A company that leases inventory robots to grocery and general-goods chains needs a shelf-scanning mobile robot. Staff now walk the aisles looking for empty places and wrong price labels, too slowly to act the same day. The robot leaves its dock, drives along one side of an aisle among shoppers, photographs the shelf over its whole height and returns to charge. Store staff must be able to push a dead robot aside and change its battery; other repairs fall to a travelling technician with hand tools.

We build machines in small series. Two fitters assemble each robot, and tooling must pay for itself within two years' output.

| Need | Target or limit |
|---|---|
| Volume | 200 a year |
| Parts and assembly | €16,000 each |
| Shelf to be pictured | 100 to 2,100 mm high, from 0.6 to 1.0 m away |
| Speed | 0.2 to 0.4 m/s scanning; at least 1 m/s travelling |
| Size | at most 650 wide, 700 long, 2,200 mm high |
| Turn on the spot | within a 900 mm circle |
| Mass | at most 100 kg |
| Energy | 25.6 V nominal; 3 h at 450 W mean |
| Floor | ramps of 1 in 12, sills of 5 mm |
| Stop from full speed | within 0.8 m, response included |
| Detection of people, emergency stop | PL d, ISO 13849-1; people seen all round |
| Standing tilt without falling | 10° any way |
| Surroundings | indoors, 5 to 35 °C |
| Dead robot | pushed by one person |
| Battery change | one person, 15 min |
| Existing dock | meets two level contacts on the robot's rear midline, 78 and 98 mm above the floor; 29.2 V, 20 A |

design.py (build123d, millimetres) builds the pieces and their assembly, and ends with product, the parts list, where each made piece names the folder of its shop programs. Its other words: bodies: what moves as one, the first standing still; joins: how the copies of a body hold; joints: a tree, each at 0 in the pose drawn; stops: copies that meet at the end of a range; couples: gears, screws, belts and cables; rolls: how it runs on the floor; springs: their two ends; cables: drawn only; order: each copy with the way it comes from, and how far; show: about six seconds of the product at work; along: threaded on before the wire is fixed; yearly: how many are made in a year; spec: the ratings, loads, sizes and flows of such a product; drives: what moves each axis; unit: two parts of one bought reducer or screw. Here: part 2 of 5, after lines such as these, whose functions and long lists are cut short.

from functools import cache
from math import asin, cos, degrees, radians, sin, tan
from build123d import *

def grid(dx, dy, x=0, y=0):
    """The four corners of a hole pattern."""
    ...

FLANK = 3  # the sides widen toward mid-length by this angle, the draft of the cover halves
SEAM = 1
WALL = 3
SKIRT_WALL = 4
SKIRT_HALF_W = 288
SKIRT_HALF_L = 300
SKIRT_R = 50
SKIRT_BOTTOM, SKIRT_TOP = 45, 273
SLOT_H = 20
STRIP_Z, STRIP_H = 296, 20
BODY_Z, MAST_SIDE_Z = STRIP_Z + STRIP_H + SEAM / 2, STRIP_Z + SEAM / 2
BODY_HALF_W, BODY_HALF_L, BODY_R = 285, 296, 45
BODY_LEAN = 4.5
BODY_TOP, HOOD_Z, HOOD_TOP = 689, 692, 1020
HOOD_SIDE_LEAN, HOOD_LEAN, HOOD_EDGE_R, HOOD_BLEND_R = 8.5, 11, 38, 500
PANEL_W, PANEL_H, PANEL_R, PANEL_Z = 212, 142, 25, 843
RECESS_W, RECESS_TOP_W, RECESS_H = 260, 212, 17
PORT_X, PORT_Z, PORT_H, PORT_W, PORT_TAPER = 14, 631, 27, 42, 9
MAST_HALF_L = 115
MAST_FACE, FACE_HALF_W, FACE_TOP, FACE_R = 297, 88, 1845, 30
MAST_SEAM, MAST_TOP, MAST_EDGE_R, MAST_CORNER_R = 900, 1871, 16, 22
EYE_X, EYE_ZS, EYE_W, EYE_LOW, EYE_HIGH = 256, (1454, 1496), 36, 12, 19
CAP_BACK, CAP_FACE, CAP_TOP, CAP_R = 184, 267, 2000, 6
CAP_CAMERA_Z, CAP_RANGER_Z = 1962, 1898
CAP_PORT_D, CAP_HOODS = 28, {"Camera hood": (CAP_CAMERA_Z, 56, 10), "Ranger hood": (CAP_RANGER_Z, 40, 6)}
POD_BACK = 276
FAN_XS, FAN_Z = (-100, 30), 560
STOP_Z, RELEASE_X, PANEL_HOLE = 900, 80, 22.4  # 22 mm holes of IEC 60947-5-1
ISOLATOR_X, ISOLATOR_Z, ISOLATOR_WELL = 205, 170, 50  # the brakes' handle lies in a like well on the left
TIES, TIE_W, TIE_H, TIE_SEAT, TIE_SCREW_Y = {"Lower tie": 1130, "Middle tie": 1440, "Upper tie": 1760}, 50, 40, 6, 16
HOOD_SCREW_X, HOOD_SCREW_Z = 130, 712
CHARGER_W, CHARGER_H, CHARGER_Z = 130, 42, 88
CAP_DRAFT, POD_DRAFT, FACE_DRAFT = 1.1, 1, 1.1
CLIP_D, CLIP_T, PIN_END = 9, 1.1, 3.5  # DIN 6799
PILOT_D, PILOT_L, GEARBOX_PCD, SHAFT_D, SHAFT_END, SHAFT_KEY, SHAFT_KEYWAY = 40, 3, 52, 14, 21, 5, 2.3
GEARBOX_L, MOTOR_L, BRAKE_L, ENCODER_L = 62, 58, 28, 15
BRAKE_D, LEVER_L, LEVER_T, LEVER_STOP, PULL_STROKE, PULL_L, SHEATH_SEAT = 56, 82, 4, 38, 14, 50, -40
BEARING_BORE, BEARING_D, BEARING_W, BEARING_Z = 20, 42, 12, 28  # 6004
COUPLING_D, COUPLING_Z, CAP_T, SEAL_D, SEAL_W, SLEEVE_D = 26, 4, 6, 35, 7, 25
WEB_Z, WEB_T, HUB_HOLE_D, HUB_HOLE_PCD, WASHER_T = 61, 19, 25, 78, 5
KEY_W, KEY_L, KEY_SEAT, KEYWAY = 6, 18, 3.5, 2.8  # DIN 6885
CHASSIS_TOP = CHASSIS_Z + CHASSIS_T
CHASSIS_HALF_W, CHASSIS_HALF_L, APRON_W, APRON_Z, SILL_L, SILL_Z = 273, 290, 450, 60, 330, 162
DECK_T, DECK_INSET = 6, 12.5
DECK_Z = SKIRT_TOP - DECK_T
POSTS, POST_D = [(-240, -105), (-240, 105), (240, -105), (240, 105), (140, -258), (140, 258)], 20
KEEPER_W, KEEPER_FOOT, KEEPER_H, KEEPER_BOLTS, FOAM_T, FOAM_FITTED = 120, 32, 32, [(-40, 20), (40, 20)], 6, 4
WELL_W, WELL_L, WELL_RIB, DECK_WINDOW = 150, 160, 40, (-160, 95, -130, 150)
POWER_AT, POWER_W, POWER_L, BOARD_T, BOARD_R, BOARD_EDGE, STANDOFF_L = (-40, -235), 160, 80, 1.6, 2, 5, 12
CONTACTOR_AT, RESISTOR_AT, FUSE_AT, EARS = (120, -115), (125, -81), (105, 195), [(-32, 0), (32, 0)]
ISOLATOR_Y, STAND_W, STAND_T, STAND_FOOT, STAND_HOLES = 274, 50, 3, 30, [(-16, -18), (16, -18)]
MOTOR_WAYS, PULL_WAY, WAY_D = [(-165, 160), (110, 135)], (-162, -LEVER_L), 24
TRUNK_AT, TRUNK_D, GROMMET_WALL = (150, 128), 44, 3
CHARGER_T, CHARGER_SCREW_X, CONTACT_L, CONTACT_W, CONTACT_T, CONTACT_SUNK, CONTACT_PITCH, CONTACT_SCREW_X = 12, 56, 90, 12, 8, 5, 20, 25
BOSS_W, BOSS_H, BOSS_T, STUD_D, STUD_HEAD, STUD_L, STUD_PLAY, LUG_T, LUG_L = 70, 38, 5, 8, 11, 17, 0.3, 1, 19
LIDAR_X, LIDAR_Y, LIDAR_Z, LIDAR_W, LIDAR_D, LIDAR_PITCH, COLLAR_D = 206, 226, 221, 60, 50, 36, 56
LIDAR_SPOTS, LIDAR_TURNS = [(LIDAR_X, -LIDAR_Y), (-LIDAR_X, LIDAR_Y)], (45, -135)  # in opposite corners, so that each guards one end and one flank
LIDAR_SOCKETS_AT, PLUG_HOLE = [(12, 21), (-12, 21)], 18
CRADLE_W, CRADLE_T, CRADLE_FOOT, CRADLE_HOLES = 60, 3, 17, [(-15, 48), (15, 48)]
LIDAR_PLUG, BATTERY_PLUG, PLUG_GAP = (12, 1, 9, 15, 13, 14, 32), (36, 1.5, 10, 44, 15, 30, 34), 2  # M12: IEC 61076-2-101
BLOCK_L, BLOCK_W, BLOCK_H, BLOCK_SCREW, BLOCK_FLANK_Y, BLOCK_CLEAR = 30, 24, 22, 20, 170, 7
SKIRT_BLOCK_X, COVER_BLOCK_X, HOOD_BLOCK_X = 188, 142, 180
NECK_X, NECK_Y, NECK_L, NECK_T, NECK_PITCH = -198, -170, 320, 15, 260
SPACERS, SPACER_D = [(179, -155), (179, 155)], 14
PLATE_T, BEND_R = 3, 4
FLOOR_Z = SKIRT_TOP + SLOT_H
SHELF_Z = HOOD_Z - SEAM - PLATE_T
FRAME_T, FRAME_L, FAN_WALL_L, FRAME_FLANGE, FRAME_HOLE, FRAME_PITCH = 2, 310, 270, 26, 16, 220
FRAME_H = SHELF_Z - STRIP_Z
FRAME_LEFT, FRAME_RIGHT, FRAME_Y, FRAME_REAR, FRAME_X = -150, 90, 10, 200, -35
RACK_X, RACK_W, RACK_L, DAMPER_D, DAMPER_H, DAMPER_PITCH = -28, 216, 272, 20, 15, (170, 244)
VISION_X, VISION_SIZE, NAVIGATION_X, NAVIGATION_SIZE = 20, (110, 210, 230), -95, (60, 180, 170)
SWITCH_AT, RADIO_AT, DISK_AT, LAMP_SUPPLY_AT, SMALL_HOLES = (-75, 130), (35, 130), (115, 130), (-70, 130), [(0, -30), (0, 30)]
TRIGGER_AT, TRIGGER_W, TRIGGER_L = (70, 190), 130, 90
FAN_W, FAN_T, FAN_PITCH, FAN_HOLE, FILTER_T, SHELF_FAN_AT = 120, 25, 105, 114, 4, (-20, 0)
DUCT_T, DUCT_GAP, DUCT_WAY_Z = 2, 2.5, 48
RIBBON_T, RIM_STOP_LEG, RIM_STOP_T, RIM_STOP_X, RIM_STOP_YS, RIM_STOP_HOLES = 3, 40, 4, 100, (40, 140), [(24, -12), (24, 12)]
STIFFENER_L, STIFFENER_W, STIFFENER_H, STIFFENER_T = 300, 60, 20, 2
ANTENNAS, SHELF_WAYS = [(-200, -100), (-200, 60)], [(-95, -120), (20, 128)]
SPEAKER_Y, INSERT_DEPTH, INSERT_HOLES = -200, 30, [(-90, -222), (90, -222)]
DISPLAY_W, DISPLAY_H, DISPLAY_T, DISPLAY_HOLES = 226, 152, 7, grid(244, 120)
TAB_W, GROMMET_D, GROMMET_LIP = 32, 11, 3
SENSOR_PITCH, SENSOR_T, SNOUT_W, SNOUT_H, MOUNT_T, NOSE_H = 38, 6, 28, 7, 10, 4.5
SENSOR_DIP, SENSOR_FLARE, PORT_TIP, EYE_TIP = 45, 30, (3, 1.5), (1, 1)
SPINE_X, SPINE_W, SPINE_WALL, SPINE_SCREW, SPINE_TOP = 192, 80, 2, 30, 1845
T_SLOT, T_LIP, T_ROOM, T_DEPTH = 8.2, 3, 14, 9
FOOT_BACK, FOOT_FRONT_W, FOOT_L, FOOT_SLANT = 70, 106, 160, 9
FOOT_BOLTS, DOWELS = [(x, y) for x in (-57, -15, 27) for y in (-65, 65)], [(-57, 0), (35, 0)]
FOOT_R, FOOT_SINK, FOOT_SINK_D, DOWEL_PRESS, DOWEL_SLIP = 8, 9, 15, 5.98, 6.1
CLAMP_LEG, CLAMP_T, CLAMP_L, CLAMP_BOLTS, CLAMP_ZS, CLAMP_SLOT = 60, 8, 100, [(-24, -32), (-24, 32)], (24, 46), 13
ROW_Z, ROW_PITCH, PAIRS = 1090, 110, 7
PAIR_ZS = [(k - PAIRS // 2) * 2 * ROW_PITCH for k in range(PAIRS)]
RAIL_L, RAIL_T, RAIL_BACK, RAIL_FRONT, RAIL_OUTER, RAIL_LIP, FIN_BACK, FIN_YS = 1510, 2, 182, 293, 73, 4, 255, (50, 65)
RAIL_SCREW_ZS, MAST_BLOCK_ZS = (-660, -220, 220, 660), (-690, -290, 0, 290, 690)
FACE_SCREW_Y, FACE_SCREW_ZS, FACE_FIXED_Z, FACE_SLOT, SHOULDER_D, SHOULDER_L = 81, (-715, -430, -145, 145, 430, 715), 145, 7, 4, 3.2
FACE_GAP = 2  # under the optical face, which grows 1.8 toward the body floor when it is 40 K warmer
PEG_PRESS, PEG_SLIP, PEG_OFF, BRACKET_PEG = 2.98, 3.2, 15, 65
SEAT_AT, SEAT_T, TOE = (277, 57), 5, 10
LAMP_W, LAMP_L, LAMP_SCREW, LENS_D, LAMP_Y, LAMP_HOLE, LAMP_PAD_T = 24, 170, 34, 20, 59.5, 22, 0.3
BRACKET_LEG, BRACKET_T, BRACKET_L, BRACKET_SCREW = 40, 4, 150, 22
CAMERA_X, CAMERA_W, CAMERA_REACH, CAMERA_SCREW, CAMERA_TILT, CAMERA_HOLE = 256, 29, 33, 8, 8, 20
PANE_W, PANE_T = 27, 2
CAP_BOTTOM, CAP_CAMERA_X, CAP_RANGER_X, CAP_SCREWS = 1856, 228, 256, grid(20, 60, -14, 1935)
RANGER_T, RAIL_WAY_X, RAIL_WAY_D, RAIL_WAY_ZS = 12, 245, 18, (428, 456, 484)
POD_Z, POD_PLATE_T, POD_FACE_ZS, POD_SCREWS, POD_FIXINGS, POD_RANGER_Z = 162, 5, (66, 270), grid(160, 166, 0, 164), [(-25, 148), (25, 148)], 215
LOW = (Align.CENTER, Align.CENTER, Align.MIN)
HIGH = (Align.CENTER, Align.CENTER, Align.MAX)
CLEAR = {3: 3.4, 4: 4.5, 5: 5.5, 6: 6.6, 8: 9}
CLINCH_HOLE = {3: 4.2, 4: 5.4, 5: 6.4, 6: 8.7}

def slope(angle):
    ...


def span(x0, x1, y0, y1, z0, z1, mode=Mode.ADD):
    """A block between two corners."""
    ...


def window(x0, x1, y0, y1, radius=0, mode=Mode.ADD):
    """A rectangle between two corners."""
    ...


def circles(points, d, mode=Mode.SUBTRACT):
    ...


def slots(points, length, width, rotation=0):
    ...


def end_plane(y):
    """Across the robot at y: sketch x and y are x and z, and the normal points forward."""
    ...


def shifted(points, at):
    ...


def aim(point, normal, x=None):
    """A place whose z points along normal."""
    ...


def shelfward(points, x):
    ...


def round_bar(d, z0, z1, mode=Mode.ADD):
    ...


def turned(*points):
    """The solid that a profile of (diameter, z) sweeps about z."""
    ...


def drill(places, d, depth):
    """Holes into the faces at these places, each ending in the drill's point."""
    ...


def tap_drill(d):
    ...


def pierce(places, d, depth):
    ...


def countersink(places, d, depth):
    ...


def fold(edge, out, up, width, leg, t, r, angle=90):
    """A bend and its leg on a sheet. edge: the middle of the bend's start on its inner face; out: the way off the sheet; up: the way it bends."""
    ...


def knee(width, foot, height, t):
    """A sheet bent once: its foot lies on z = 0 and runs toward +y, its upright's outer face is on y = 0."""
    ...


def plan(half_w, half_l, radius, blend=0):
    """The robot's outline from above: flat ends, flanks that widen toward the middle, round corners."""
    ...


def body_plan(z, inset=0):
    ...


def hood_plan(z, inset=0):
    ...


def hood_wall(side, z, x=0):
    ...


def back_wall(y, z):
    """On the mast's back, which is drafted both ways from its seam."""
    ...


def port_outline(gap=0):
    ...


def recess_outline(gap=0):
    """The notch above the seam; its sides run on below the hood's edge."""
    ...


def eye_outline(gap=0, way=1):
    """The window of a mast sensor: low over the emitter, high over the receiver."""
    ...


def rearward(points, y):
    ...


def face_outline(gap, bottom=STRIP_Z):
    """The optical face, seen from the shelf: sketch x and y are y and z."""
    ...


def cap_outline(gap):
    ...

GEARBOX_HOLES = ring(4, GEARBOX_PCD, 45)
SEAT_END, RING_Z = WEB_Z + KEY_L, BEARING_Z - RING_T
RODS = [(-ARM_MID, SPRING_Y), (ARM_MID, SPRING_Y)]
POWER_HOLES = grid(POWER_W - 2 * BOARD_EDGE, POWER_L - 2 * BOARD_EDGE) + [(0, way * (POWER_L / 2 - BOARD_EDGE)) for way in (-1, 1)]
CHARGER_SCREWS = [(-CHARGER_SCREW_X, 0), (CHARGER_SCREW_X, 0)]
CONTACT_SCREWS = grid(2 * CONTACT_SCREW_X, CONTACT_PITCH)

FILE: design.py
def make_isolator_stand():
    height = ISOLATOR_Z - CHASSIS_TOP
    with BuildPart() as stand:
        add(knee(STAND_W, STAND_FOOT, height + STAND_W / 2, STAND_T), rotation=(0, 0, 180))
        pierce([(x, y, STAND_T) for x, y in STAND_HOLES], CLEAR[4], STAND_T)
        pierce([aim((0, 0, height), (0, 1, 0))], PANEL_HOLE, STAND_T)
    return stand.part


LIDARS = [Location((*at, LIDAR_Z), turn) for at, turn in zip(LIDAR_SPOTS, LIDAR_TURNS)]
LIDAR_SOCKETS = [aim((x, LIDAR_W / 2 + PLUG_GAP, z), (0, 1, 0), (0, 0, -1)) for x, z in LIDAR_SOCKETS_AT]
LIDAR_HOLES, LIDAR_BACK, CRADLE_H = grid(LIDAR_PITCH, LIDAR_PITCH), LIDAR_W / 2 + 2 * CRADLE_T, DECK_Z - LIDAR_Z


def make_lidar_cradle():
    """A step that hangs from the deck: the scanner stands on z = 0 and looks along -y; the nuts of its two plugs pass the riser."""
    t = CRADLE_T
    with BuildPart() as cradle:
        with BuildSketch():
            window(-CRADLE_W / 2, CRADLE_W / 2, -CRADLE_W / 2, LIDAR_W / 2)
            circles(LIDAR_HOLES, CLEAR[3])
        extrude(amount=-t)
        add(fold((0, LIDAR_W / 2, 0), (0, 1, 0), (0, 0, 1), CRADLE_W, CRADLE_H - 3 * t, t, t))
        add(fold((0, LIDAR_BACK, CRADLE_H - 2 * t), (0, 0, 1), (0, 1, 0), CRADLE_W, CRADLE_FOOT, t, t))
        pierce(rearward(LIDAR_SOCKETS_AT, LIDAR_BACK), PLUG_HOLE, t)
        pierce([(x, y, CRADLE_H) for x, y in CRADLE_HOLES], CLEAR[4], t)
    return cradle.part


def block_places(half_w, half_l, wall, front_x, z, flank_ys=(BLOCK_FLANK_Y, BLOCK_FLANK_Y)):
    """Blocks inside the end wall and the flanks of a front half, then of a rear half; x points inward."""
    return [place for side in (-1, 1) for way, y in zip((-1, 1), flank_ys) for place in (
        Location((way * front_x, side * (half_l - wall), z), -90 * side),
        Location((way * (half_w - y * slope(FLANK) - wall), side * y, z), 90 + way * (90 + side * FLANK)))]


def screw_spots(blocks):
    return [tuple((block * Pos(BLOCK_SCREW, 0)).position)[:2] for block in blocks]


SKIRT_BLOCKS = block_places(SKIRT_HALF_W, SKIRT_HALF_L, SKIRT_WALL, SKIRT_BLOCK_X, DECK_Z)
COVER_BLOCKS = block_places(*body_plan(SHELF_Z), WALL, COVER_BLOCK_X, SHELF_Z)
HOOD_BLOCK_Z = SHELF_Z + PLATE_T + GROMMET_LIP
HOOD_BLOCKS = [Location((way * HOOD_BLOCK_X, -hood_plan(HOOD_BLOCK_Z, WALL)[1], HOOD_BLOCK_Z), 90) * Rot(180, 0, 0) for way in (-1, 1)]
INSERT_HOLE_DEPTH = 13


def block_section(lean, relief=0):
    """Glued to a wall at x = 0 that leans out below the seat at z = 0."""
    return [(relief, 0), *([(0, -2 * relief)] if relief else []), (-BLOCK_H * slope(lean), -BLOCK_H), (BLOCK_L, -BLOCK_H), (BLOCK_L, 0)]


def wall_block(section):
    with BuildPart() as block:
        with BuildSketch(Plane.XZ):
            Polygon(*section, align=None)
        extrude(amount=BLOCK_W / 2, both=True)
        drill([(BLOCK_SCREW, 0, 0)], 6, INSERT_HOLE_DEPTH)
    return block.part


SKIRT_SECTION, COVER_SECTION, HOOD_SECTION = block_section(0, 3), block_section(BODY_LEAN), block_section(-HOOD_LEAN)


def make_skirt_block():
    return wall_block(SKIRT_SECTION)


def make_cover_block():
    return wall_block(COVER_SECTION)


def make_hood_block():
    return wall_block(HOOD_SECTION)


NECK_BARS = [Pos(NECK_X + NECK_L / 2, NECK_Y + NECK_T / 2, SKIRT_TOP), Pos(NECK_X + NECK_L / 2, NECK_Y + NECK_L + 1.5 * NECK_T + 2 * SEAM, SKIRT_TOP),
             Location((NECK_X + NECK_T / 2, NECK_Y + NECK_T + SEAM + NECK_L / 2, SKIRT_TOP), 90)]
NECK_HOLES = [tuple((bar * Pos(way * NECK_PITCH / 2, 0)).position)[:2] for bar in NECK_BARS for way in (-1, 1)] + SPACERS
FOOT_HOLES, DOWEL_HOLES = shifted(FOOT_BOLTS, (SPINE_X, 0)), shifted(DOWELS, (SPINE_X, 0))
DECK_THREADS = [tuple((lidar * Pos(*hole)).position)[:2] for lidar in LIDARS for hole in CRADLE_HOLES]


def make_deck():
    with BuildPart() as deck:
        with BuildSketch():
            add(plan(SKIRT_HALF_W - DECK_INSET, SKIRT_HALF_L - DECK_INSET, SKIRT_R - DECK_INSET))
            circles(LIDAR_SPOTS, COLLAR_D)
            window(*DECK_WINDOW, 20, Mode.SUBTRACT)
            circles([TRUNK_AT], TRUNK_D + 1)
            circles(POSTS + FOOT_HOLES, CLEAR[8])
            circles(NECK_HOLES, CLINCH_HOLE[6])
            circles(screw_spots(SKIRT_BLOCKS), BLOCK_CLEAR)
            circles(DOWEL_HOLES, DOWEL_SLIP)
            circles(DECK_THREADS, 4)
        extrude(amount=DECK_T)
        countersink([(x, y, DECK_T) for x, y in RODS], 6, DECK_T)
    return deck.part


def make_charge_block():
    """z points out of the robot's rear. Its boss passes the apron, and keeps the live posts off the steel."""
    with BuildPart() as block:
        with BuildSketch():
            RectangleRounded(CHARGER_W, CHARGER_H, 6)
        extrude(amount=CHARGER_T)
        chamfer(block.edges().group_by(Axis.Z)[-1], 1)
        with BuildSketch(Plane.XY.offset(CHARGER_T)), GridLocations(0, CONTACT_PITCH, 1, 2):
            SlotOverall(CONTACT_L + 0.6, CONTACT_W + 0.6)
        extrude(amount=-CONTACT_SUNK, mode=Mode.SUBTRACT)
        with BuildSketch():
            RectangleRounded(BOSS_W, BOSS_H, 4)
        extrude(amount=-BOSS_T)
        pierce([(x, y, CHARGER_T) for x, y in CONTACT_SCREWS], STUD_D + STUD_PLAY, CHARGER_T + BOSS_T)
        with Locations(*[(x, y, CHARGER_T) for x, y in CHARGER_SCREWS]):
            CounterBoreHole(CLEAR[5] / 2, 5.25, 4)
    return block.part


def make_contact():
    with BuildPart() as contact:
        with BuildSketch():
            SlotOverall(CONTACT_L, CONTACT_W)
        extrude(amount=CONTACT_T)
        chamfer(contact.edges().group_by(Axis.Z)[-1], 1)
        pierce([(-CONTACT_SCREW_X, 0, CONTACT_T), (CONTACT_SCREW_X, 0, CONTACT_T)], 4, CONTACT_T)
    return contact.part


CONTACT_SEAT = CHARGER_T - CONTACT_SUNK
STUD_NECK = CONTACT_SEAT + BOSS_T + STUD_PLAY


def make_contact_post():
    """Screwed hard between contact and lug, it carries the current; its head only keeps the contact in the block, so no nylon is clamped."""
    return turned((CLEAR[4], 0), (STUD_D - 0.6, 0), (STUD_D, -0.3), (STUD_D, -STUD_NECK), (STUD_HEAD, -STUD_NECK), (STUD_HEAD, -STUD_L), (CLEAR[4], -STUD_L))


def bare_board(w, l, holes):
    with BuildPart() as board:
        with BuildSketch():
            RectangleRounded(w, l, BOARD_R)
            circles(holes, 3.2)
        extrude(amount=BOARD_T)
    return board.part


TRIGGER_HOLES = grid(TRIGGER_W - 2 * BOARD_EDGE, TRIGGER_L - 2 * BOARD_EDGE) + [(-8, -20), (-8, 25)]
LAMP_HOLES, SPOTS = [(0, -LAMP_SCREW), (0, LAMP_SCREW)], [(0, -ROW_PITCH / 2), (0, ROW_PITCH / 2)]


def make_power_board():
    return bare_board(POWER_W, POWER_L, POWER_HOLES)


def make_trigger_board():
    return bare_board(TRIGGER_W, TRIGGER_L, TRIGGER_HOLES)


def make_lamp_board():
    return bare_board(LAMP_W, LAMP_L, LAMP_HOLES)


def make_lamp_pad():
    """Filled silicone, 1.5 W/mK: it insulates the board's live islands from the metal that cools them, and costs each LED 3 K."""
    with BuildPart() as pad:
        with BuildSketch():
            RectangleRounded(LAMP_W, LAMP_L, BOARD_R)
            circles(LAMP_HOLES, CLEAR[3])
        extrude(amount=LAMP_PAD_T)
    return pad.part


# ---------------------------------------------------------------- body

FRAME_WALLS = [Location((FRAME_LEFT, FRAME_Y, STRIP_Z), -90), Location((FRAME_RIGHT, FRAME_Y, STRIP_Z), 90), Location((FRAME_X, FRAME_REAR, STRIP_Z), 180)]
FLANGE_HOLES = [(-FRAME_PITCH / 2, -FRAME_HOLE), (FRAME_PITCH / 2, -FRAME_HOLE)]
FRAME_HOLES = [tuple((wall * Pos(*hole)).position)[:2] for wall in FRAME_WALLS for hole in FLANGE_HOLES]
DAMPERS = grid(*DAMPER_PITCH, RACK_X)
FAN_HOLES = grid(FAN_PITCH, FAN_PITCH)
WALL_FANS = [(FRAME_X - x, FAN_Z - STRIP_Z) for x in FAN_XS]
SMALL_UNITS = [SWITCH_AT, RADIO_AT, DISK_AT]
CLAMP_HOLES = shifted(CLAMP_BOLTS, (SPINE_X - SPINE_W / 2, 0))
RIM_STOPS = block_places(*body_plan(BODY_Z), WALL + RIBBON_T, RIM_STOP_X, STRIP_Z, RIM_STOP_YS)
RIM_HOLES = [tuple((stop * Pos(*hole)).position)[:2] for stop in RIM_STOPS for hole in RIM_STOP_HOLES]
SHELF_NUTS = shifted(FAN_HOLES, SHELF_FAN_AT) + INSERT_HOLES + shifted(EARS, (0, SPEAKER_Y))


def computer_holes(size):
    return grid(size[0] - 20, size[1] - 40)


RACK_HOLES = shifted(computer_holes(VISION_SIZE), (VISION_X, 0)) + shifted(computer_holes(NAVIGATION_SIZE), (NAVIGATION_X, 0))


def make_neck_bar():
    with BuildPart() as bar:
        Box(NECK_L, NECK_T, SLOT_H, align=LOW)
        pierce([(-NECK_PITCH / 2, 0, SLOT_H), (NECK_PITCH / 2, 0, SLOT_H)], CLEAR[6], SLOT_H)
    return bar.part


def make_spacer():
    with BuildPart() as spacer:
        round_bar(SPACER_D, 0, SLOT_H)
        round_bar(CLEAR[6], 0, SLOT_H, Mode.SUBTRACT)
    return spacer.part


def make_body_floor():
    with BuildPart() as floor:
        with BuildSketch():
            add(plan(*body_plan(BODY_Z, 0.5), BODY_R))
            window(SPINE_X, RAIL_FRONT + WALL, 0.5 - MAST_HALF_L, MAST_HALF_L - 0.5, MAST_EDGE_R)
            window(SPINE_X - SPINE_W / 2 - 1.5, 400, -SPINE_W / 2 - 1.5, SPINE_W / 2 + 1.5, 2, Mode.SUBTRACT)
            circles(LIDAR_SPOTS, LIDAR_D)
            circles([TRUNK_AT], TRUNK_D)
            circles(screw_spots(SKIRT_BLOCKS), 12)
            circles(FOOT_HOLES, CLEAR[8])
            circles(NECK_HOLES, CLEAR[6])
            circles(FRAME_HOLES + DAMPERS, CLEAR[5])
            circles(RIM_HOLES, CLEAR[4])
        extrude(amount=PLATE_T)
    return floor.part


def make_rim_stop():
    """Stands behind the rim lamp, and takes a knock on the light strip or on the cover's lower edge; x points inward."""
    half = RIM_STOP_LEG / 2
    with BuildPart() as stop:
        span(0, RIM_STOP_LEG, -half, half, 0, RIM_STOP_T)
        span(0, RIM_STOP_T, -half, half, 0, RIM_STOP_LEG)
        pierce([(x, y, RIM_STOP_T) for x, y in RIM_STOP_HOLES], 4, RIM_STOP_T)
    return stop.part


def frame_wall(cuts, length=FRAME_L):
    """A channel standing on z = 0: its inner face on y = 0, its flanges toward -y."""
    t = FRAME_T
    with BuildPart() as wall:
        with BuildSketch(Plane.XZ):
            window(-length / 2, length / 2, 2 * t, FRAME_H - 2 * t)
            add(cuts, mode=Mode.SUBTRACT)
        extrude(amount=t)
        for z, way in ((2 * t, -1), (FRAME_H - 2 * t, 1)):
            add(fold((0, -t, z), (0, 0, way), (0, -1, 0), length, FRAME_FLANGE - 2 * t, t, t))
        pierce([(x, y, FRAME_H) for x, y in FLANGE_HOLES], CLINCH_HOLE[5], FRAME_H)
    return wall.part


def make_left_wall():
    with BuildSketch() as cuts:
        circles([hole for at in SMALL_UNITS for hole in shifted(SMALL_HOLES, at)], CLEAR[4], Mode.ADD)
        window(-138, 138, 225, 360, 10)
    return frame_wall(cuts.sketch)


def make_right_wall():
    with BuildSketch() as cuts:
        circles(shifted(TRIGGER_HOLES, TRIGGER_AT), CLINCH_HOLE[3], Mode.ADD)
        circles(shifted(SMALL_HOLES, LAMP_SUPPLY_AT), CLEAR[4], Mode.ADD)
        window(-138, 138, 260, 376, 10)
    return frame_wall(cuts.sketch)


def make_fan_wall():
    with BuildSketch() as cuts:
        circles(WALL_FANS, FAN_HOLE, Mode.ADD)
        circles([hole for at in WALL_FANS for hole in shifted(FAN_HOLES, at)], CLINCH_HOLE[4], Mode.ADD)
    return frame_wall(cuts.sketch, FAN_WALL_L)


DUCT_FANS = [(x, 0) for x, z in WALL_FANS]
DUCT_HALF_W, DUCT_HALF_H = DUCT_FANS[0][0] + FAN_W / 2 + 1, FAN_W / 2 + 1
DUCT_WAY = aim((0, DUCT_HALF_H + 2 * DUCT_T, DUCT_WAY_Z), (0, 1, 0))


def make_air_duct():
    """A pan under the two wall fans whose sides reach to the rear cover, so that they draw through its vents; y is up and z to the rear."""
    t = DUCT_T
    leg = lambda y: round(body_plan(FAN_Z + y, WALL + DUCT_GAP)[1] - FRAME_REAR - FRAME_T - 2 * t)
    with BuildPart() as duct:
        with BuildSketch() as base:
            Rectangle(2 * DUCT_HALF_W, 2 * DUCT_HALF_H)
            chamfer(base.vertices(), t)
            circles(DUCT_FANS, FAN_HOLE)
            circles([hole for at in DUCT_FANS for hole in shifted(FAN_HOLES, at)], CLEAR[4])
        extrude(amount=t)
        for way in (-1, 1):
            add(fold((0, way * DUCT_HALF_H, t), (0, way, 0), (0, 0, 1), 2 * (DUCT_HALF_W - t), leg(way * DUCT_HALF_H), t, t))
            add(fold((way * DUCT_HALF_W, 0, t), (way, 0, 0), (0, 0, 1), 2 * (DUCT_HALF_H - t), leg(DUCT_HALF_H), t, t))
        pierce([DUCT_WAY], WAY_D, t)
    return duct.part


def make_computer_tray():
    with BuildPart() as tray:
        with BuildSketch():
            with Locations((RACK_X, 0)):
                RectangleRounded(RACK_W, RACK_L, 10)
            circles(DAMPERS, CLEAR[5])
            circles(RACK_HOLES, CLEAR[4])
        extrude(amount=PLATE_T)
    return tray.part


HOOD_SCREWS = [hood_wall(1, HOOD_SCREW_Z, way * HOOD_SCREW_X).location for way in (-1, 1)]


def make_shelf():
    """Two tabs at its rear lie against the hood's wall."""
    outer = BEND_R + PLATE_T
    root = hood_plan(SHELF_Z + outer, WALL + outer)[1]
    with BuildPart() as shelf:
        with BuildSketch():
            add(plan(*body_plan(BODY_TOP, WALL + 1), BODY_R - WALL - 1))
            window(SPINE_X - SPINE_W / 2 - 1, 400, -MAST_HALF_L - 2, MAST_HALF_L + 2, 8, Mode.SUBTRACT)
            for x in (-HOOD_SCREW_X, HOOD_SCREW_X):
                window(x - TAB_W / 2 - 4, x + TAB_W / 2 + 4, root - 4, 400, 1.5, Mode.SUBTRACT)
                window(x - TAB_W / 2, x + TAB_W / 2, root - 8, root)
            circles([SHELF_FAN_AT], FAN_HOLE)
            circles(SHELF_WAYS, WAY_D)
            circles(screw_spots(HOOD_BLOCKS), GROMMET_D)
            circles(FRAME_HOLES, CLEAR[5])
            circles(screw_spots(COVER_BLOCKS), BLOCK_CLEAR)
            slots(CLAMP_HOLES, CLAMP_SLOT, CLEAR[8])
            circles(ANTENNAS, CLEAR[6])
            circles(SHELF_NUTS, CLINCH_HOLE[4])
        extrude(amount=PLATE_T)
        for x in (-HOOD_SCREW_X, HOOD_SCREW_X):
            add(fold((x, root, PLATE_T), (0, 1, 0), (0, 0, 1), TAB_W, 27, PLATE_T, BEND_R, 90 + HOOD_LEAN))
        pierce([Pos(0, 0, -SHELF_Z) * screw for screw in HOOD_SCREWS], CLINCH_HOLE[5], WALL + PLATE_T + 1)
    return shelf.part


def make_stiffener():
    """A channel behind the hood's rear wall, which takes a slap on the stop button."""
    t = STIFFENER_T
    half = STIFFENER_W / 2 - 2 * t
    with BuildPart() as channel:
        with BuildSketch():
            Rectangle(STIFFENER_L, 2 * half)
            circles([(0, 0), (RELEASE_X, 0)], PANEL_HOLE)
        extrude(amount=t)
        for way in (-1, 1):
            add(fold((0, way * half, t), (0, way, 0), (0, 0, 1), STIFFENER_L, STIFFENER_H - 2 * t, t, t))
    return channel.part


def make_lit_panel():
    with BuildPart() as panel:
        with BuildSketch():
            RectangleRounded(PANEL_W - SEAM, PANEL_H - SEAM, PANEL_R - SEAM / 2)
        extrude(amount=WALL)
    return panel.part


def make_bezel():
    """Glued behind the hood's wall at z = 0; z points inward."""
    with BuildPart() as bezel:
        with BuildSketch():
            RectangleRounded(DISPLAY_W + 32, DISPLAY_H + 20, 10)
            RectangleRounded(PANEL_W - 8, PANEL_H - 8, PANEL_R - 4, mode=Mode.SUBTRACT)
        extrude(amount=WALL)
        with Locations(*[(0, way * (DISPLAY_H / 2 + 5)) for way in (-1, 1)]):
            Box(DISPLAY_W + 20, 4, WALL + DISPLAY_T + 4, align=LOW)
        with Locations(*DISPLAY_HOLES):
            round_bar(8, 0, WALL + DISPLAY_T)
        pierce([(x, y, WALL + DISPLAY_T) for x, y in DISPLAY_HOLES], 2.3, 8.8)
    return bezel.part


def make_recess_insert():
    """The finger hold behind the hood's notch, for lifting the hood off its studs; the speaker sounds through it."""
    base, height = SHELF_Z + PLATE_T, RECESS_H + 5
    front = lambda z: 0.5 - hood_plan(base + z, WALL)[1]
    back = front(0) + INSERT_DEPTH
    with BuildPart() as insert:
        with BuildSketch(Plane.YZ):
            Polygon((front(0), 0), (back, 0), (back, height), (front(height), height), align=None)
        extrude(amount=RECESS_W / 2 + 4, both=True)
        with BuildSketch(end_plane(back - WALL)):
            with Locations((0, 1.5)):
                add(recess_outline())
            window(-RECESS_W, RECESS_W, 1.5, height, mode=Mode.INTERSECT)
        extrude(amount=INSERT_DEPTH, mode=Mode.SUBTRACT)
        with BuildSketch(end_plane(back)), Locations((0, height / 2)), GridLocations(8, 0, 15, 1):
            SlotOverall(12, 3, rotation=90)
        extrude(amount=WALL, mode=Mode.SUBTRACT)
        for x, y in INSERT_HOLES:
            span(x - 9, x + 9, back, y + 8, 0, WALL)
        pierce([(x, y, WALL) for x, y in INSERT_HOLES], CLEAR[4], WALL)
    return insert.part


SNOUT_L = MOUNT_T + NOSE_H - 0.5
EYE_YS = [z - sum(EYE_ZS) / 2 for z in EYE_ZS]


def dipped(y, tip):
    """The seat of a sensor that looks down at the floor through the window at y; tip: how far up and out its snout ends."""
    return Pos(0, y + tip[0], tip[1]) * Rot(SENSOR_DIP, 0, 0) * Pos(0, 0, -SNOUT_L)


PORT_SEATS, EYE_SEATS = [dipped(0, PORT_TIP)], [dipped(EYE_YS[0], EYE_TIP), Pos(0, EYE_YS[1], -MOUNT_T)]


def sensor_mount(width, height, nose, nose_y, seats):
    """Glued behind a wall at z = 0, its nose through a window. A depth sensor is screwed to each seat; the first looks down through a flared throat."""
    with BuildPart() as mount:
        with BuildSketch():
            RectangleRounded(width, height, 3)
        extrude(amount=-MOUNT_T)
        with BuildSketch(), Locations((0, nose_y)):
            add(nose)
        extrude(amount=NOSE_H)
        with Locations(seats[0]):
            Box(SENSOR_PITCH + 6, 16, 4, align=LOW)
            Box(width + 4, 17, 3 * SENSOR_T, align=HIGH, mode=Mode.SUBTRACT)
        with BuildSketch(*[Plane(seat) for seat in seats]):
            SlotOverall(SNOUT_W + 0.8, SNOUT_H + 0.8)
        extrude(amount=SNOUT_L + 0.5, mode=Mode.SUBTRACT)
        with BuildSketch(Plane(seats[0]).offset(SNOUT_L)):
            SlotOverall(SNOUT_W + 0.8, SNOUT_H + 0.8)
        extrude(amount=2 * MOUNT_T, taper=-SENSOR_FLARE, mode=Mode.SUBTRACT)
        pierce([seat * aim((way * SENSOR_PITCH / 2, 0, 0), (0, 0, -1)) for seat in seats for way in (-1, 1)], 2.3, MOUNT_T - 2)
    return mount.part


def make_port_mount():
    return sensor_mount(PORT_W + 22, PORT_H + 16, port_outline(-0.4), 0, PORT_SEATS)


def make_eye_mount():
    return sensor_mount(SENSOR_PITCH + 8, 2 * EYE_YS[1] + EYE_HIGH + 10, eye_outline(-0.4), EYE_YS[1], EYE_SEATS)


# ---------------------------------------------------------------- mast

SPINE_SCREWS = grid(2 * SPINE_SCREW, 2 * SPINE_SCREW)
HEAD_SCREWS = [(x, y) for x, y in SPINE_SCREWS if y < 0]
SPINE_L, SPINE_THREAD = SPINE_TOP - FLOOR_Z, 22
SPINE = Pos(SPINE_X, 0, FLOOR_Z)
# Pegs in the spine set the height of each camera bracket and lamp rail behind the optical face
BRACKET_PEGS = shelfward([(-PEG_OFF, -BRACKET_PEG), (-PEG_OFF, BRACKET_PEG)], SPINE_X + SPINE_W / 2)
PEGS = [Pos(0, 0, ROW_Z + z) * peg for z in PAIR_ZS for peg in BRACKET_PEGS] + [aim((SPINE_X + PEG_OFF, way * SPINE_W / 2, ROW_Z), (0, way, 0)) for way in (-1, 1)]
SPINE_PEGS = [SPINE.inverse() * peg for peg in PEGS]


FOOT_EDGE = [(FOOT_FRONT_W - FOOT_BACK + run * slope(FOOT_SLANT), run - FOOT_L / 2) for run in (0, FOOT_L)]


def foot_outline():
    """Its outer edge slants along the front scanner's line of sight to the skirt's rear corner, so that its shadow stays inside the skin."""
    with BuildSketch() as outline:
        Polygon((-FOOT_BACK, -FOOT_L / 2), *FOOT_EDGE, (-FOOT_BACK, FOOT_L / 2), align=None)
        fillet(outline.vertices(), FOOT_R)
    return outline.sketch


def make_mast_foot():
    with BuildPart() as foot:
        extrude(foot_outline(), SLOT_H, dir=(0, 0, 1))
        pierce([(x, y, SLOT_H) for x, y in FOOT_BOLTS], CLEAR[8], SLOT_H)
        pierce([(x, y, SLOT_H) for x, y in DOWELS], DOWEL_PRESS, SLOT_H)
        with Locations(*[aim((x, y, 0), (0, 0, -1)) for x, y in SPINE_SCREWS]):
            CounterBoreHole(CLEAR[8] / 2, FOOT_SINK_D / 2, FOOT_SINK)
    return foot.part


def spine_section():
    """A square tube with a T-slot in each face and a screw boss in each corner."""
    half = SPINE_W / 2
    with BuildSketch() as void:
        Rectangle(SPINE_W - 2 * SPINE_WALL, SPINE_W - 2 * SPINE_WALL)
        with PolarLocations(0, 4):
            window(half - T_DEPTH - SPINE_WALL, half, -T_ROOM / 2 - SPINE_WALL, T_ROOM / 2 + SPINE_WALL, mode=Mode.SUBTRACT)
            window(SPINE_SCREW - 7, half, SPINE_SCREW - 7, half, mode=Mode.SUBTRACT)
    with BuildSketch() as section:
        Rectangle(SPINE_W, SPINE_W)
        chamfer(section.vertices(), 1.5)
        add(void.sketch, mode=Mode.SUBTRACT)
        with PolarLocations(0, 4):
            window(half - T_DEPTH, half - T_LIP, -T_ROOM / 2, T_ROOM / 2, mode=Mode.SUBTRACT)
            window(half - T_DEPTH, half, -T_SLOT / 2, T_SLOT / 2, mode=Mode.SUBTRACT)
        circles(SPINE_SCREWS, tap_drill(8))
    return section.sketch


def make_spine():
    with BuildPart() as spine:
        extrude(spine_section(), SPINE_L, dir=(0, 0, 1))
        pierce([aim((x, y, 0), (0, 0, -1)) for x, y in SPINE_SCREWS] + [(x, y, SPINE_L) for x, y in HEAD_SCREWS], 8, SPINE_THREAD)
        pierce(SPINE_PEGS, PEG_PRESS, SPINE_WALL)
    return spine.part


def tie_seat(z):
    return aim((SPINE_X - SPINE_W / 2, 0, z), (-1, 0, 0))

def mast_tie(z):
    """Keyed in the spine's back slot; both upper covers are screwed to it beside their seam."""
    walls = [back_wall(way * TIE_SCREW_Y, z) * Pos(0, 0, -WALL) for way in (-1, 1)]
    with BuildPart() as tie:
        with BuildSketch(Plane(tie_seat(z))):
            RectangleRounded(TIE_W, TIE_H, 6)
        extrude(amount=30)
        for wall in walls:
            split(bisect_by=Plane(wall), keep=Keep.BOTTOM)
        with Locations(tie_seat(z)), GridLocations(0, TIE_H - 8, 1, 2):
            Box(T_SLOT - 0.4, 8, T_LIP, align=HIGH)
        with Locations(tie_seat(z)):
            round_bar(CLEAR[5], 0, TIE_SEAT, Mode.SUBTRACT)
            round_bar(11, TIE_SEAT, 30, Mode.SUBTRACT)
        pierce(walls, 5, 11)
    return tie.part


def make_lower_tie():
    return mast_tie(TIES["Lower tie"])


def make_middle_tie():
    return mast_tie(TIES["Middle tie"])


def make_upper_tie():
    return mast_tie(TIES["Upper tie"])


def make_mast_clamp():
    """An angle whose heel lies between the shelf and the spine's back."""
    with BuildPart() as clamp:
        span(-CLAMP_LEG, 0, -CLAMP_L / 2, CLAMP_L / 2, 0, CLAMP_T)
        span(-CLAMP_T, 0, -CLAMP_L / 2, CLAMP_L / 2, 0, CLAMP_LEG)
        pierce([(x, y, CLAMP_T) for x, y in CLAMP_BOLTS], CLEAR[8], CLAMP_T)
        pierce([aim((0, 0, z), (1, 0, 0)) for z in CLAMP_ZS], CLEAR[5], CLAMP_T)
    return clamp.part


SEAT = Plane((*SEAT_AT, 0), (-sin(radians(TOE)), cos(radians(TOE)), 0), (cos(radians(TOE)), sin(radians(TOE)), 0)).location
RAIL_THREADS = [SEAT * Pos(0, z + y) for z in PAIR_ZS for x, y in LAMP_HOLES]
RAIL_SPINE_HOLES = [aim((SPINE_X, SPINE_W / 2, z), (0, -1, 0)) for z in RAIL_SCREW_ZS]
RAIL_PEG_HOLES = [aim((SPINE_X + PEG_OFF, SPINE_W / 2, 0), (0, -1, 0))]
RAIL_FACE_HOLES, RAIL_BLOCK_HOLES = [shelfward([(FACE_SCREW_Y, z) for z in zs], RAIL_FRONT) for zs in (FACE_SCREW_ZS, MAST_BLOCK_ZS)]
RAIL_WAYS = [aim((RAIL_WAY_X, SPINE_W / 2, z), (0, -1, 0)) for z in RAIL_WAY_ZS]
LIP_BACK = RAIL_FRONT - RAIL_LIP


def rail_section():
    """The leg lies on the spine and screens the cameras; the toed-out seat carries the lamps and the fins; the lip takes the covers and the face."""
    inner = SPINE_W / 2
    seat_x = lambda y, depth: SEAT_AT[0] - (y - SEAT_AT[1]) * slope(TOE) - depth / cos(radians(TOE))
    with BuildSketch() as section:
        window(RAIL_BACK, RAIL_FRONT, inner, inner + RAIL_T)
        Polygon(*[(seat_x(y, depth), y) for y, depth in ((inner + 1, SEAT_T), (inner + 1, 0), (RAIL_OUTER + 1, 0), (RAIL_OUTER + 1, SEAT_T))], align=None)
        for y in FIN_YS:
            window(FIN_BACK, seat_x(y, SEAT_T / 2), y - RAIL_T / 2, y + RAIL_T / 2)
        window(FIN_BACK, RAIL_FRONT, RAIL_OUTER, RAIL_OUTER + RAIL_T)
        window(LIP_BACK, RAIL_FRONT, RAIL_OUTER, FACE_HALF_W - SEAM)
    return section.sketch


def make_lamp_rail():
    with BuildPart() as rail:
        extrude(rail_section(), RAIL_L / 2, both=True)
        pierce(RAIL_SPINE_HOLES, CLEAR[5], RAIL_T)
        pierce(RAIL_PEG_HOLES, PEG_SLIP, RAIL_T)
        pierce(RAIL_FACE_HOLES, 3, RAIL_LIP)
        countersink(RAIL_BLOCK_HOLES, 4, RAIL_LIP)
        pierce(RAIL_WAYS, RAIL_WAY_D, RAIL_T)
        pierce(RAIL_THREADS, 3, SEAT_T)
    return rail.part


CAMERAS = [Pos(CAMERA_X, 0, way * ROW_PITCH / 2) * Rot(0, -way * CAMERA_TILT, 0) for way in (-1, 1)]
CAMERA_SCREWS = [aim((way * CAMERA_SCREW, CAMERA_W / 2, 0), (0, 1, 0)) for way in (-1, 1)]
RANGER_SCREWS = [aim((0, CAMERA_W / 2, way * CAMERA_SCREW), (0, 1, 0)) for way in (-1, 1)]
BRACKET_HEEL = (SPINE_X + SPINE_W / 2, CAMERA_W / 2 + BRACKET_T)
BRACKET_SCREWS = [aim((BRACKET_HEEL[0] + BRACKET_T, 0, way * BRACKET_SCREW), (1, 0, 0)) for way in (-1, 1)]
BRACKET_HOLES = [camera * screw * Pos(0, 0, BRACKET_T) for camera in CAMERAS for screw in CAMERA_SCREWS]
BRACKET_PEG_HOLES = [peg * Pos(0, 0, BRACKET_T) for peg in BRACKET_PEGS]


def make_camera_bracket():
    """The countersinks centre the screws, and so set each camera's tilt."""
    x, y = BRACKET_HEEL
    with BuildPart() as bracket:
        span(x, x + BRACKET_T, y - BRACKET_LEG, y, -BRACKET_L / 2, BRACKET_L / 2)
        span(x, x + BRACKET_LEG, y - BRACKET_T, y, -BRACKET_L / 2, BRACKET_L / 2)
        pierce(BRACKET_SCREWS, CLEAR[5], BRACKET_T)
        pierce(BRACKET_PEG_HOLES, PEG_SLIP, BRACKET_T)
        countersink(BRACKET_HOLES, 3, BRACKET_T)
    return bracket.part


MAST_SECTION = [(LIP_BACK - BLOCK_L, RAIL_OUTER + RAIL_T + 0.5), (LIP_BACK, RAIL_OUTER + RAIL_T + 0.5), (LIP_BACK, MAST_HALF_L - MAST_EDGE_R),
                (LIP_BACK - MAST_EDGE_R + WALL, MAST_HALF_L - WALL), (LIP_BACK - BLOCK_L, MAST_HALF_L - WALL)]


def make_mast_block():
    with BuildPart() as block:
        with BuildSketch():
            Polygon(*MAST_SECTION, align=None)
        extrude(amount=BLOCK_W / 2, both=True)
        drill([aim((LIP_BACK, FACE_SCREW_Y, 0), (1, 0, 0))], 5, INSERT_HOLE_DEPTH)
    return block.part


FACE_SCREWS, BLOCK_SCREWS = [[(way * FACE_SCREW_Y, ROW_Z + z) for way in (-1, 1) for z in zs] for zs in (FACE_SCREW_ZS, MAST_BLOCK_ZS)]


def make_optical_face():
    """Seen from the shelf: x and y are the robot's y and z. It hangs unclamped on shoulder screws of its own, and grows with heat along slots."""
    rise = (RAIL_FRONT - CAMERA_X) * slope(CAMERA_TILT)
    with BuildPart() as face:
        with BuildSketch():
            add(face_outline(-SEAM, STRIP_Z + FACE_GAP))
            circles([(way * LAMP_Y, ROW_Z + z + y) for way in (-1, 1) for z in PAIR_ZS for x, y in SPOTS], LAMP_HOLE)
            circles([(0, ROW_Z + z + way * (ROW_PITCH / 2 + rise)) for z in PAIR_ZS for way in (-1, 1)], CAMERA_HOLE)
            circles([(y, z) for y, z in FACE_SCREWS if z == ROW_Z + FACE_FIXED_Z], SHOULDER_D + 0.3)
            slots([(y, z) for y, z in FACE_SCREWS if z != ROW_Z + FACE_FIXED_Z], FACE_SLOT, SHOULDER_D + 0.3, 90)
        extrude(amount=WALL)
    return face.part


def pane(length):
    with BuildPart() as glass:
        with BuildSketch():
            RectangleRounded(PANE_W - 1, length, 3)
        extrude(amount=PANE_T)
    return glass.part


def make_mast_window():
    return pane((2 * PAIRS - 1) * ROW_PITCH + 40)


def make_pod_window():
    return pane(ROW_PITCH + 40)


def cap_wall(way, y, z):
    """On the cap's back (way -1) or face, which lean in by their draft."""
    x = (CAP_BACK if way < 0 else CAP_FACE) - way * (z - CAP_BOTTOM) * slope(CAP_DRAFT)
    return aim((x, y, z), (way, 0, slope(CAP_DRAFT)))


CAP_FIXINGS, CAP_PORTS = [cap_wall(-1, y, z) for y, z in CAP_SCREWS], [cap_wall(1, 0, z) for z, root, height in CAP_HOODS.values()]
CAP_CAMERA, CAP_RANGER = Pos(CAP_CAMERA_X, 0, CAP_CAMERA_Z), Pos(CAP_RANGER_X, 0, CAP_RANGER_Z)
HEAD_HOLES = [place * screw * Pos(0, 0, PLATE_T) for place, screws in ((CAP_CAMERA, CAMERA_SCREWS), (CAP_RANGER, RANGER_SCREWS)) for screw in screws]


def make_head_bracket():
    t, r, y = PLATE_T, BEND_R, CAMERA_W / 2
    low, high, half = CAP_BOTTOM + 14, CAP_TOP - 15, SPINE_W / 2
    root = cap_wall(-1, y, (low + high) / 2) * Pos(0, 0, -WALL - t - r)
    ends = [(root * Pos(0, way * (high - low) / 2)).position for way in (-1, 1)]
    back, front = SPINE_X + 2, SPINE_X + half
    with BuildPart() as bracket:
        with BuildSketch(Plane.XY.offset(SPINE_TOP)):
            Polygon((SPINE_X - half, -half), (front, -half), (front, y - r), (back, y - r), (SPINE_X - half, -half / 2), align=None)
            circles(shifted(HEAD_SCREWS, (SPINE_X, 0)), CLEAR[8])
        extrude(amount=t)
        add(fold(((back + front) / 2, y - r, SPINE_TOP + t), (0, 1, 0), (0, 0, 1), front - back, 0, t, r))
        with BuildSketch(end_plane(y + t)):
            Polygon((back, SPINE_TOP + t + r), (front, SPINE_TOP + t + r), (CAP_FACE - 6, low), (CAP_FACE - 7, high), *[(end.X, end.Z) for end in ends], (back + 4, low - 6), align=None)
        extrude(amount=t)
        add(fold(root.position, (-1, 0, slope(CAP_DRAFT)), (0, -1, 0), high - low, 44, t, r))
        countersink(HEAD_HOLES, 3, t)
        pierce(CAP_FIXINGS, CLINCH_HOLE[4], WALL + t + 1)
    return bracket.part


def cap_block(inset):
    with BuildPart() as block:
        extrude(Plane.XY.offset(CAP_BOTTOM) * cap_outline(-inset), CAP_TOP - CAP_BOTTOM - inset, dir=(0, 0, 1), taper=CAP_DRAFT)
        fillet(block.edges().group_by(Axis.Z)[-1], CAP_R - 2 - inset)
    return block.part


def make_mast_cap():
    with BuildPart() as cap:
        add(cap_block(0))
        add(cap_block(WALL), mode=Mode.SUBTRACT)
        pierce(CAP_PORTS, CAP_PORT_D, WALL + 1)
        pierce(CAP_FIXINGS, CLEAR[4], WALL + 1)
    return cap.part


HOOD_SPIGOT, HOOD_TIP, HOOD_MOUTH = CAP_PORT_D - 0.3, 32, 28


def port_hood(z, root, height):
    """Swells from the cap's face, and shades a port."""
    return turned((CAMERA_HOLE, -WALL), (HOOD_SPIGOT, -WALL), (HOOD_SPIGOT, 0), (root, 0), (root, 0.8), (HOOD_TIP, height), (HOOD_MOUTH, height))


def make_camera_hood():
    return port_hood(*CAP_HOODS["Camera hood"])


def make_ranger_hood():
    return port_hood(*CAP_HOODS["Ranger hood"])


POD_SEAT = CHASSIS_HALF_W + POD_PLATE_T
POD_LAMPS = [(-LAMP_Y, POD_Z), (LAMP_Y, POD_Z)]
POD_THREADS = [hole for at in POD_LAMPS for hole in shifted(LAMP_HOLES, at)]
POD_RANGER_HOLES = [(-CAMERA_SCREW, POD_RANGER_Z), (CAMERA_SCREW, POD_RANGER_Z)]
POD_WAY = (0, DECK_Z - 20)


def make_pod_plate():
    with BuildPart() as plate:
        with BuildSketch():
            window(SEAM - FACE_HALF_W, FACE_HALF_W - SEAM, POD_FACE_ZS[0] + 4, DECK_Z - 2, 6)
            circles([POD_WAY], WAY_D)
            circles(POD_FIXINGS, CLEAR[5])
            circles(POD_RANGER_HOLES, CLEAR[3])
            circles(POD_SCREWS, 4)
            circles(POD_THREADS, 3)
        extrude(amount=POD_PLATE_T)
    return plate.part


def pod_face_outline(gap):
    with BuildSketch() as outline:
        window(-FACE_HALF_W - gap, FACE_HALF_W + gap, POD_FACE_ZS[0] - gap, POD_FACE_ZS[1] + gap)
        fillet(outline.vertices().group_by(Axis.Y)[0], 14 + gap)
    return outline.sketch


def pod_skin(inset):
    with BuildPart() as skin:
        with BuildSketch(Plane.YZ.offset(POD_BACK)) as outline:
            window(inset - MAST_HALF_L, MAST_HALF_L - inset, SKIRT_BOTTOM + inset, SKIRT_TOP - inset)
            fillet(outline.vertices().group_by(Axis.Y)[0], MAST_EDGE_R + 2 - inset)
        extrude(amount=MAST_FACE - inset - POD_BACK, taper=POD_DRAFT)
        fillet(skin.edges().group_by(Axis.X)[-1].sort_by(Axis.Z)[:-1], MAST_EDGE_R - inset)
        extrude(Plane.YZ.offset(RAIL_FRONT - inset) * pod_face_outline(inset), 10, dir=(1, 0, 0), taper=-POD_DRAFT, mode=Mode.SUBTRACT)
    return skin.part


def make_pod():
    """The mast's frame, carried on down the skirt's side."""
    with BuildPart() as pod:
        add(pod_skin(0))
        add(pod_skin(WALL), mode=Mode.SUBTRACT)
        with Locations(*shelfward(POD_SCREWS, POD_SEAT)):
            Cone(4.5, 5, RAIL_FRONT - POD_SEAT, align=LOW)
            Cone(CLEAR[4] / 2 + 0.2, CLEAR[4] / 2, RAIL_FRONT - WALL + 1 - POD_SEAT, align=LOW, mode=Mode.SUBTRACT)
        with BuildSketch(Plane.YZ.offset(POD_SEAT)):
            window(-RAIL_OUTER - 1, RAIL_OUTER + 1, POD_FACE_ZS[0] + 8, POD_FACE_ZS[1] - 8, 3)
        extrude(amount=20, mode=Mode.SUBTRACT)
        pierce(shelfward(POD_SCREWS, RAIL_FRONT), CLEAR[4], 20)
    return pod.part


def make_pod_face():
    with BuildPart() as face:
        with BuildSketch():
            add(pod_face_outline(-SEAM / 2))
            circles([hole for at in POD_LAMPS for hole in shifted(SPOTS, at)], LAMP_HOLE)
            circles([(0, POD_RANGER_Z)], LAMP_HOLE)
            circles(POD_SCREWS, CLEAR[4])
        extrude(amount=WALL)
    return face.part


# ---------------------------------------------------------------- bought parts

HEADS = {"ISO4762": {3: (5.5, 3), 4: (7, 4), 5: (8.5, 5), 6: (10, 6), 8: (13, 8)}, "ISO7380": {3: (5.7, 1.65), 4: (7.6, 2.2), 5: (9.5, 2.75), 6: (10.5, 3.3), 8: (14, 4.4)}}
LOCKNUTS = {6: (10, 5.2, 7), 8: (13, 6.8, 9.2), 12: (18, 10.8, 14.4)}
CLINCH_BODY = {4: (7.9, 2), 5: (8.7, 2), 6: (11, 4)}
# Screws that go into metal without a locknut have a locking patch on their thread.
SCREWS = {
    "Caster screw": ("ISO4762", 6, 35), "Clevis screw": ("ISO4762", 8, 16), "Gearbox screw": ("ISO10642", 5, 70), "Post screw": ("ISO7380", 8, 20), "Outrigger post screw": ("ISO7380", 6, 16), "Outrigger screw": ("ISO10642", 6, 20), "Buffer screw": ("ISO7380", 6, 14),
    "Bar screw": ("ISO7380", 5, 8), "Hatch screw": ("ISO7380", 5, 10), "Charger screw": ("ISO7380", 5, 14), "Contact screw": ("ISO7380", 4, 25), "Strap screw": ("ISO7380", 5, 12),
    "Unit screw": ("ISO7380", 4, 8), "Board screw": ("ISO7380", 3, 6), "Cradle screw": ("ISO7380", 4, 8), "Lidar screw": ("ISO7380", 3, 8), "Skirt screw": ("ISO7380", 5, 14),
    "Neck screw": ("ISO4762", 6, 35), "Frame screw": ("ISO7380", 5, 8), "Damper screw": ("ISO7380", 5, 8), "Computer screw": ("ISO7380", 4, 10), "Wall screw": ("ISO7380", 4, 8),
    "Fan screw": ("ISO4762", 4, 35), "Cover screw": ("ISO7380", 5, 12), "Hood screw": ("ISO7380", 5, 10), "Foot bolt": ("ISO4762", 8, 40), "Clamp bolt": ("ISO4762", 8, 25),
    "Clamp screw": ("ISO4762", 5, 16), "Spine screw": ("ISO4762", 8, 30), "Head screw": ("ISO7380", 8, 20), "Rail screw": ("ISO7380", 5, 10), "Bracket screw": ("ISO7380", 5, 12),
    "Camera screw": ("ISO10642", 3, 8), "Lamp screw": ("ISO7380", 3, 6), "Block screw": ("ISO10642", 4, 12), "Cap screw": ("ISO7380", 4, 10), "Sill screw": ("ISO7380", 5, 10),
    "Ranger screw": ("ISO7380", 3, 10), "Rim screw": ("ISO7380", 4, 8), "Pod screw": ("ISO7380", 4, 25), "Rod screw": ("ISO10642", 6, 16), "Door screw": ("ISO7380", 5, 10),
    "Tie screw": ("ISO7380", 5, 14), "Back screw": ("ISO10642", 4, 12)}


@cache
def machine_screw(standard, d, length):
    head, high = HEADS[standard][d]
    crown = [(head, 0.9 * high), (0.9 * head, high)] if standard == "ISO4762" else [(head, 0.15 * high), (0.9 * head, 0.4 * high), (0.42 * head, high)]
    with BuildPart() as part:
        add(turned((0, -length), (0.8 * d, -length), (d, 0.1 * d - length), (d, 0), (head, 0), *crown, (0, high)))
        with BuildSketch(Plane.XY.offset(high)):
            RegularPolygon(0.4 * d if standard == "ISO4762" else 0.3 * d, 6, major_radius=False)
        extrude(amount=-0.55 * high, mode=Mode.SUBTRACT)
    return part.part


@cache
def sunk_screw(d, length):
    with BuildPart() as part:
        add(turned((0, -length), (0.8 * d, -length), (d, 0.1 * d - length), (d, -0.62 * d), (2.24 * d, 0), (0, 0)))
        with BuildSketch():
            RegularPolygon(0.3 * d, 6, major_radius=False)
        extrude(amount=-0.4 * d, mode=Mode.SUBTRACT)
    return part.part


def screw(name):
    standard, d, length = SCREWS[name]
    return sunk_screw(d, length) if standard == "ISO10642" else machine_screw(standard, d, length)


def make_face_screw():
    with BuildPart() as part:
        add(turned((0, -SHOULDER_L - RAIL_LIP), (3, -SHOULDER_L - RAIL_LIP), (3, -SHOULDER_L), (SHOULDER_D, -SHOULDER_L), (SHOULDER_D, 0), (7, 0), (7, 1.7), (6.4, 2), (0, 2)))
        with BuildSketch(Plane.XY.offset(2)):
            RegularPolygon(1, 6, major_radius=False)
        extrude(amount=-1.5, mode=Mode.SUBTRACT)
    return part.part


def make_ring_lug():
    """Its barrel points along -x."""
    with BuildPart() as lug:
        round_bar(9, 0, LUG_T)
        span(-LUG_L / 2 - 1, 0, -2.5, 2.5, 0, LUG_T)
        with Locations(aim((0, 0, 3), (-1, 0, 0))):
            round_bar(6, LUG_L / 2, LUG_L)
        round_bar(4.3, 0, LUG_T, Mode.SUBTRACT)
    return lug.part


def make_keeper_bolt():
    with BuildPart() as bolt:
        with BuildSketch():
            RegularPolygon(4, 6, major_radius=False)
        extrude(amount=3.5)
        add(turned((0, -12), (3.8, -12), (5, -11.4), (5, 0), (0, 0)))
    return bolt.part


def make_battery_pad():
    with BuildPart() as pad:
        span(10 - KEEPER_W / 2, KEEPER_W / 2 - 10, -FOAM_T, 0, 10, KEEPER_H - 2)
    return pad.part


def tapping_screw(length):
    return turned((0, -length), (0.6, -length), (2.9, 2.3 - length), (2.9, 0), (5.5, 0), (5.5, 1.4), (3.6, 2.4), (0, 2.4))


def dowel(d, length):
    return turned((0, 0), (0.8 * d, 0), (d, 0.1 * d), (d, length - 0.1 * d), (0.8 * d, length), (0, length))


def sleeve_of(bore, *steps):
    """Rings of (diameter, from, to) round one bore."""
    with BuildPart() as part:
        for d, z0, z1 in steps:
            round_bar(d, z0, z1)
        round_bar(bore, -200, 200, Mode.SUBTRACT)
    return part.part


def locknut(d):
    flats, body, high = LOCKNUTS[d]
    with BuildPart() as nut:
        with BuildSketch():
            RegularPolygon(flats / 2, 6, major_radius=False)
        extrude(amount=body)
        round_bar(0.87 * flats, body, high)
        round_bar(d, 0, high, Mode.SUBTRACT)
    return nut.part


def clinch_nut(d):
    return sleeve_of(d, (CLINCH_HOLE[d], -0.9, 0), (CLINCH_BODY[d][0], 0, CLINCH_BODY[d][1]))


def make_e_clip():
    with BuildPart() as clip:
        add(sleeve_of(CLIP_D, (18.5, 0, CLIP_T)))
        span(0, 10, -3.8, 3.8, 0, CLIP_T, Mode.SUBTRACT)
    return clip.part


def make_t_nut():
    """A sprung ball in its back keeps it where it is put."""
    with BuildPart() as nut:
        span(-6.5, 6.5, -10, 10, -T_LIP - 4.5, -T_LIP)
        span(-3.9, 3.9, -10, 10, -T_LIP, -1)
        with Locations((0, 7, 2 - T_DEPTH)):
            Sphere(2)
        pierce([(0, 0, 0)], 5, 10)
    return nut.part


def make_key():
    with BuildPart() as key:
        span(BEARING_BORE / 2 - KEY_SEAT, BEARING_BORE / 2 - KEY_SEAT + KEY_W, -KEY_W / 2, KEY_W / 2, WEB_Z, SEAT_END)
    return key.part


def make_ball_stud():
    with BuildPart() as stud:
        round_bar(5, -8, 0)
        round_bar(6, 0, 8)
        with Locations((0, 0, 9.4)):
            Sphere(4)
    return stud.part


MOTOR_Z = -GEARBOX_L - MOTOR_L
BRAKE_Z = MOTOR_Z - BRAKE_L
MOTOR_PLUGS = {"motor": MOTOR_Z + 14, "brake": BRAKE_Z + BRAKE_L / 2, "encoder": BRAKE_Z - ENCODER_L / 2}
PLUG_REACH = 36


def motor_plug(name):
    span(-PLUG_REACH, -15, -6, 6, MOTOR_PLUGS[name] - 6, MOTOR_PLUGS[name] + 6)


def make_gearbox():
    with BuildPart() as case:
        add(turned((8.2, -GEARBOX_L), (62, -GEARBOX_L), (62, 0), (PILOT_D - 0.03, 0), (PILOT_D - 0.03, PILOT_L), (SHAFT_D + 0.1, PILOT_L), (SHAFT_D + 0.1, -16), (44, -16), (44, -50), (8.2, -50)))
        pierce(GEARBOX_HOLES, 5, 12)
    return case.part


def make_gearbox_output():
    with BuildPart() as output:
        round_bar(43, -34, -16.2)
        round_bar(SHAFT_D - 0.02, -16.2, SHAFT_END)
        span(0, SHAFT_D / 2 + 2, 0.01 - SHAFT_KEY / 2, SHAFT_KEY / 2 - 0.01, COUPLING_Z + 1, SHAFT_END - 1)
    return output.part


def make_motor():
    with BuildPart() as motor:
        span(-28.5, 28.5, -28.5, 28.5, MOTOR_Z, -GEARBOX_L)
        chamfer(motor.edges().filter_by(Axis.Z), 8)
        motor_plug("motor")
        round_bar(29, MOTOR_Z + 7, -GEARBOX_L - 7, Mode.SUBTRACT)
        round_bar(8.1, MOTOR_Z, 0, Mode.SUBTRACT)
    return motor.part


def make_rotor():
    with BuildPart() as rotor:
        round_bar(8, BRAKE_Z - 10, -34.5)
        round_bar(28, MOTOR_Z + 7.2, -GEARBOX_L - 7.2)
    return rotor.part


LEVER_Z, LEVER_TURN = MOTOR_PLUGS["brake"], round(degrees(asin(PULL_STROKE / 2 / LEVER_L)), 1)
LEVER_PIVOT, HANDLE_END = aim((0, 0, LEVER_Z), (0, 1, 0)), -20 - PULL_STROKE
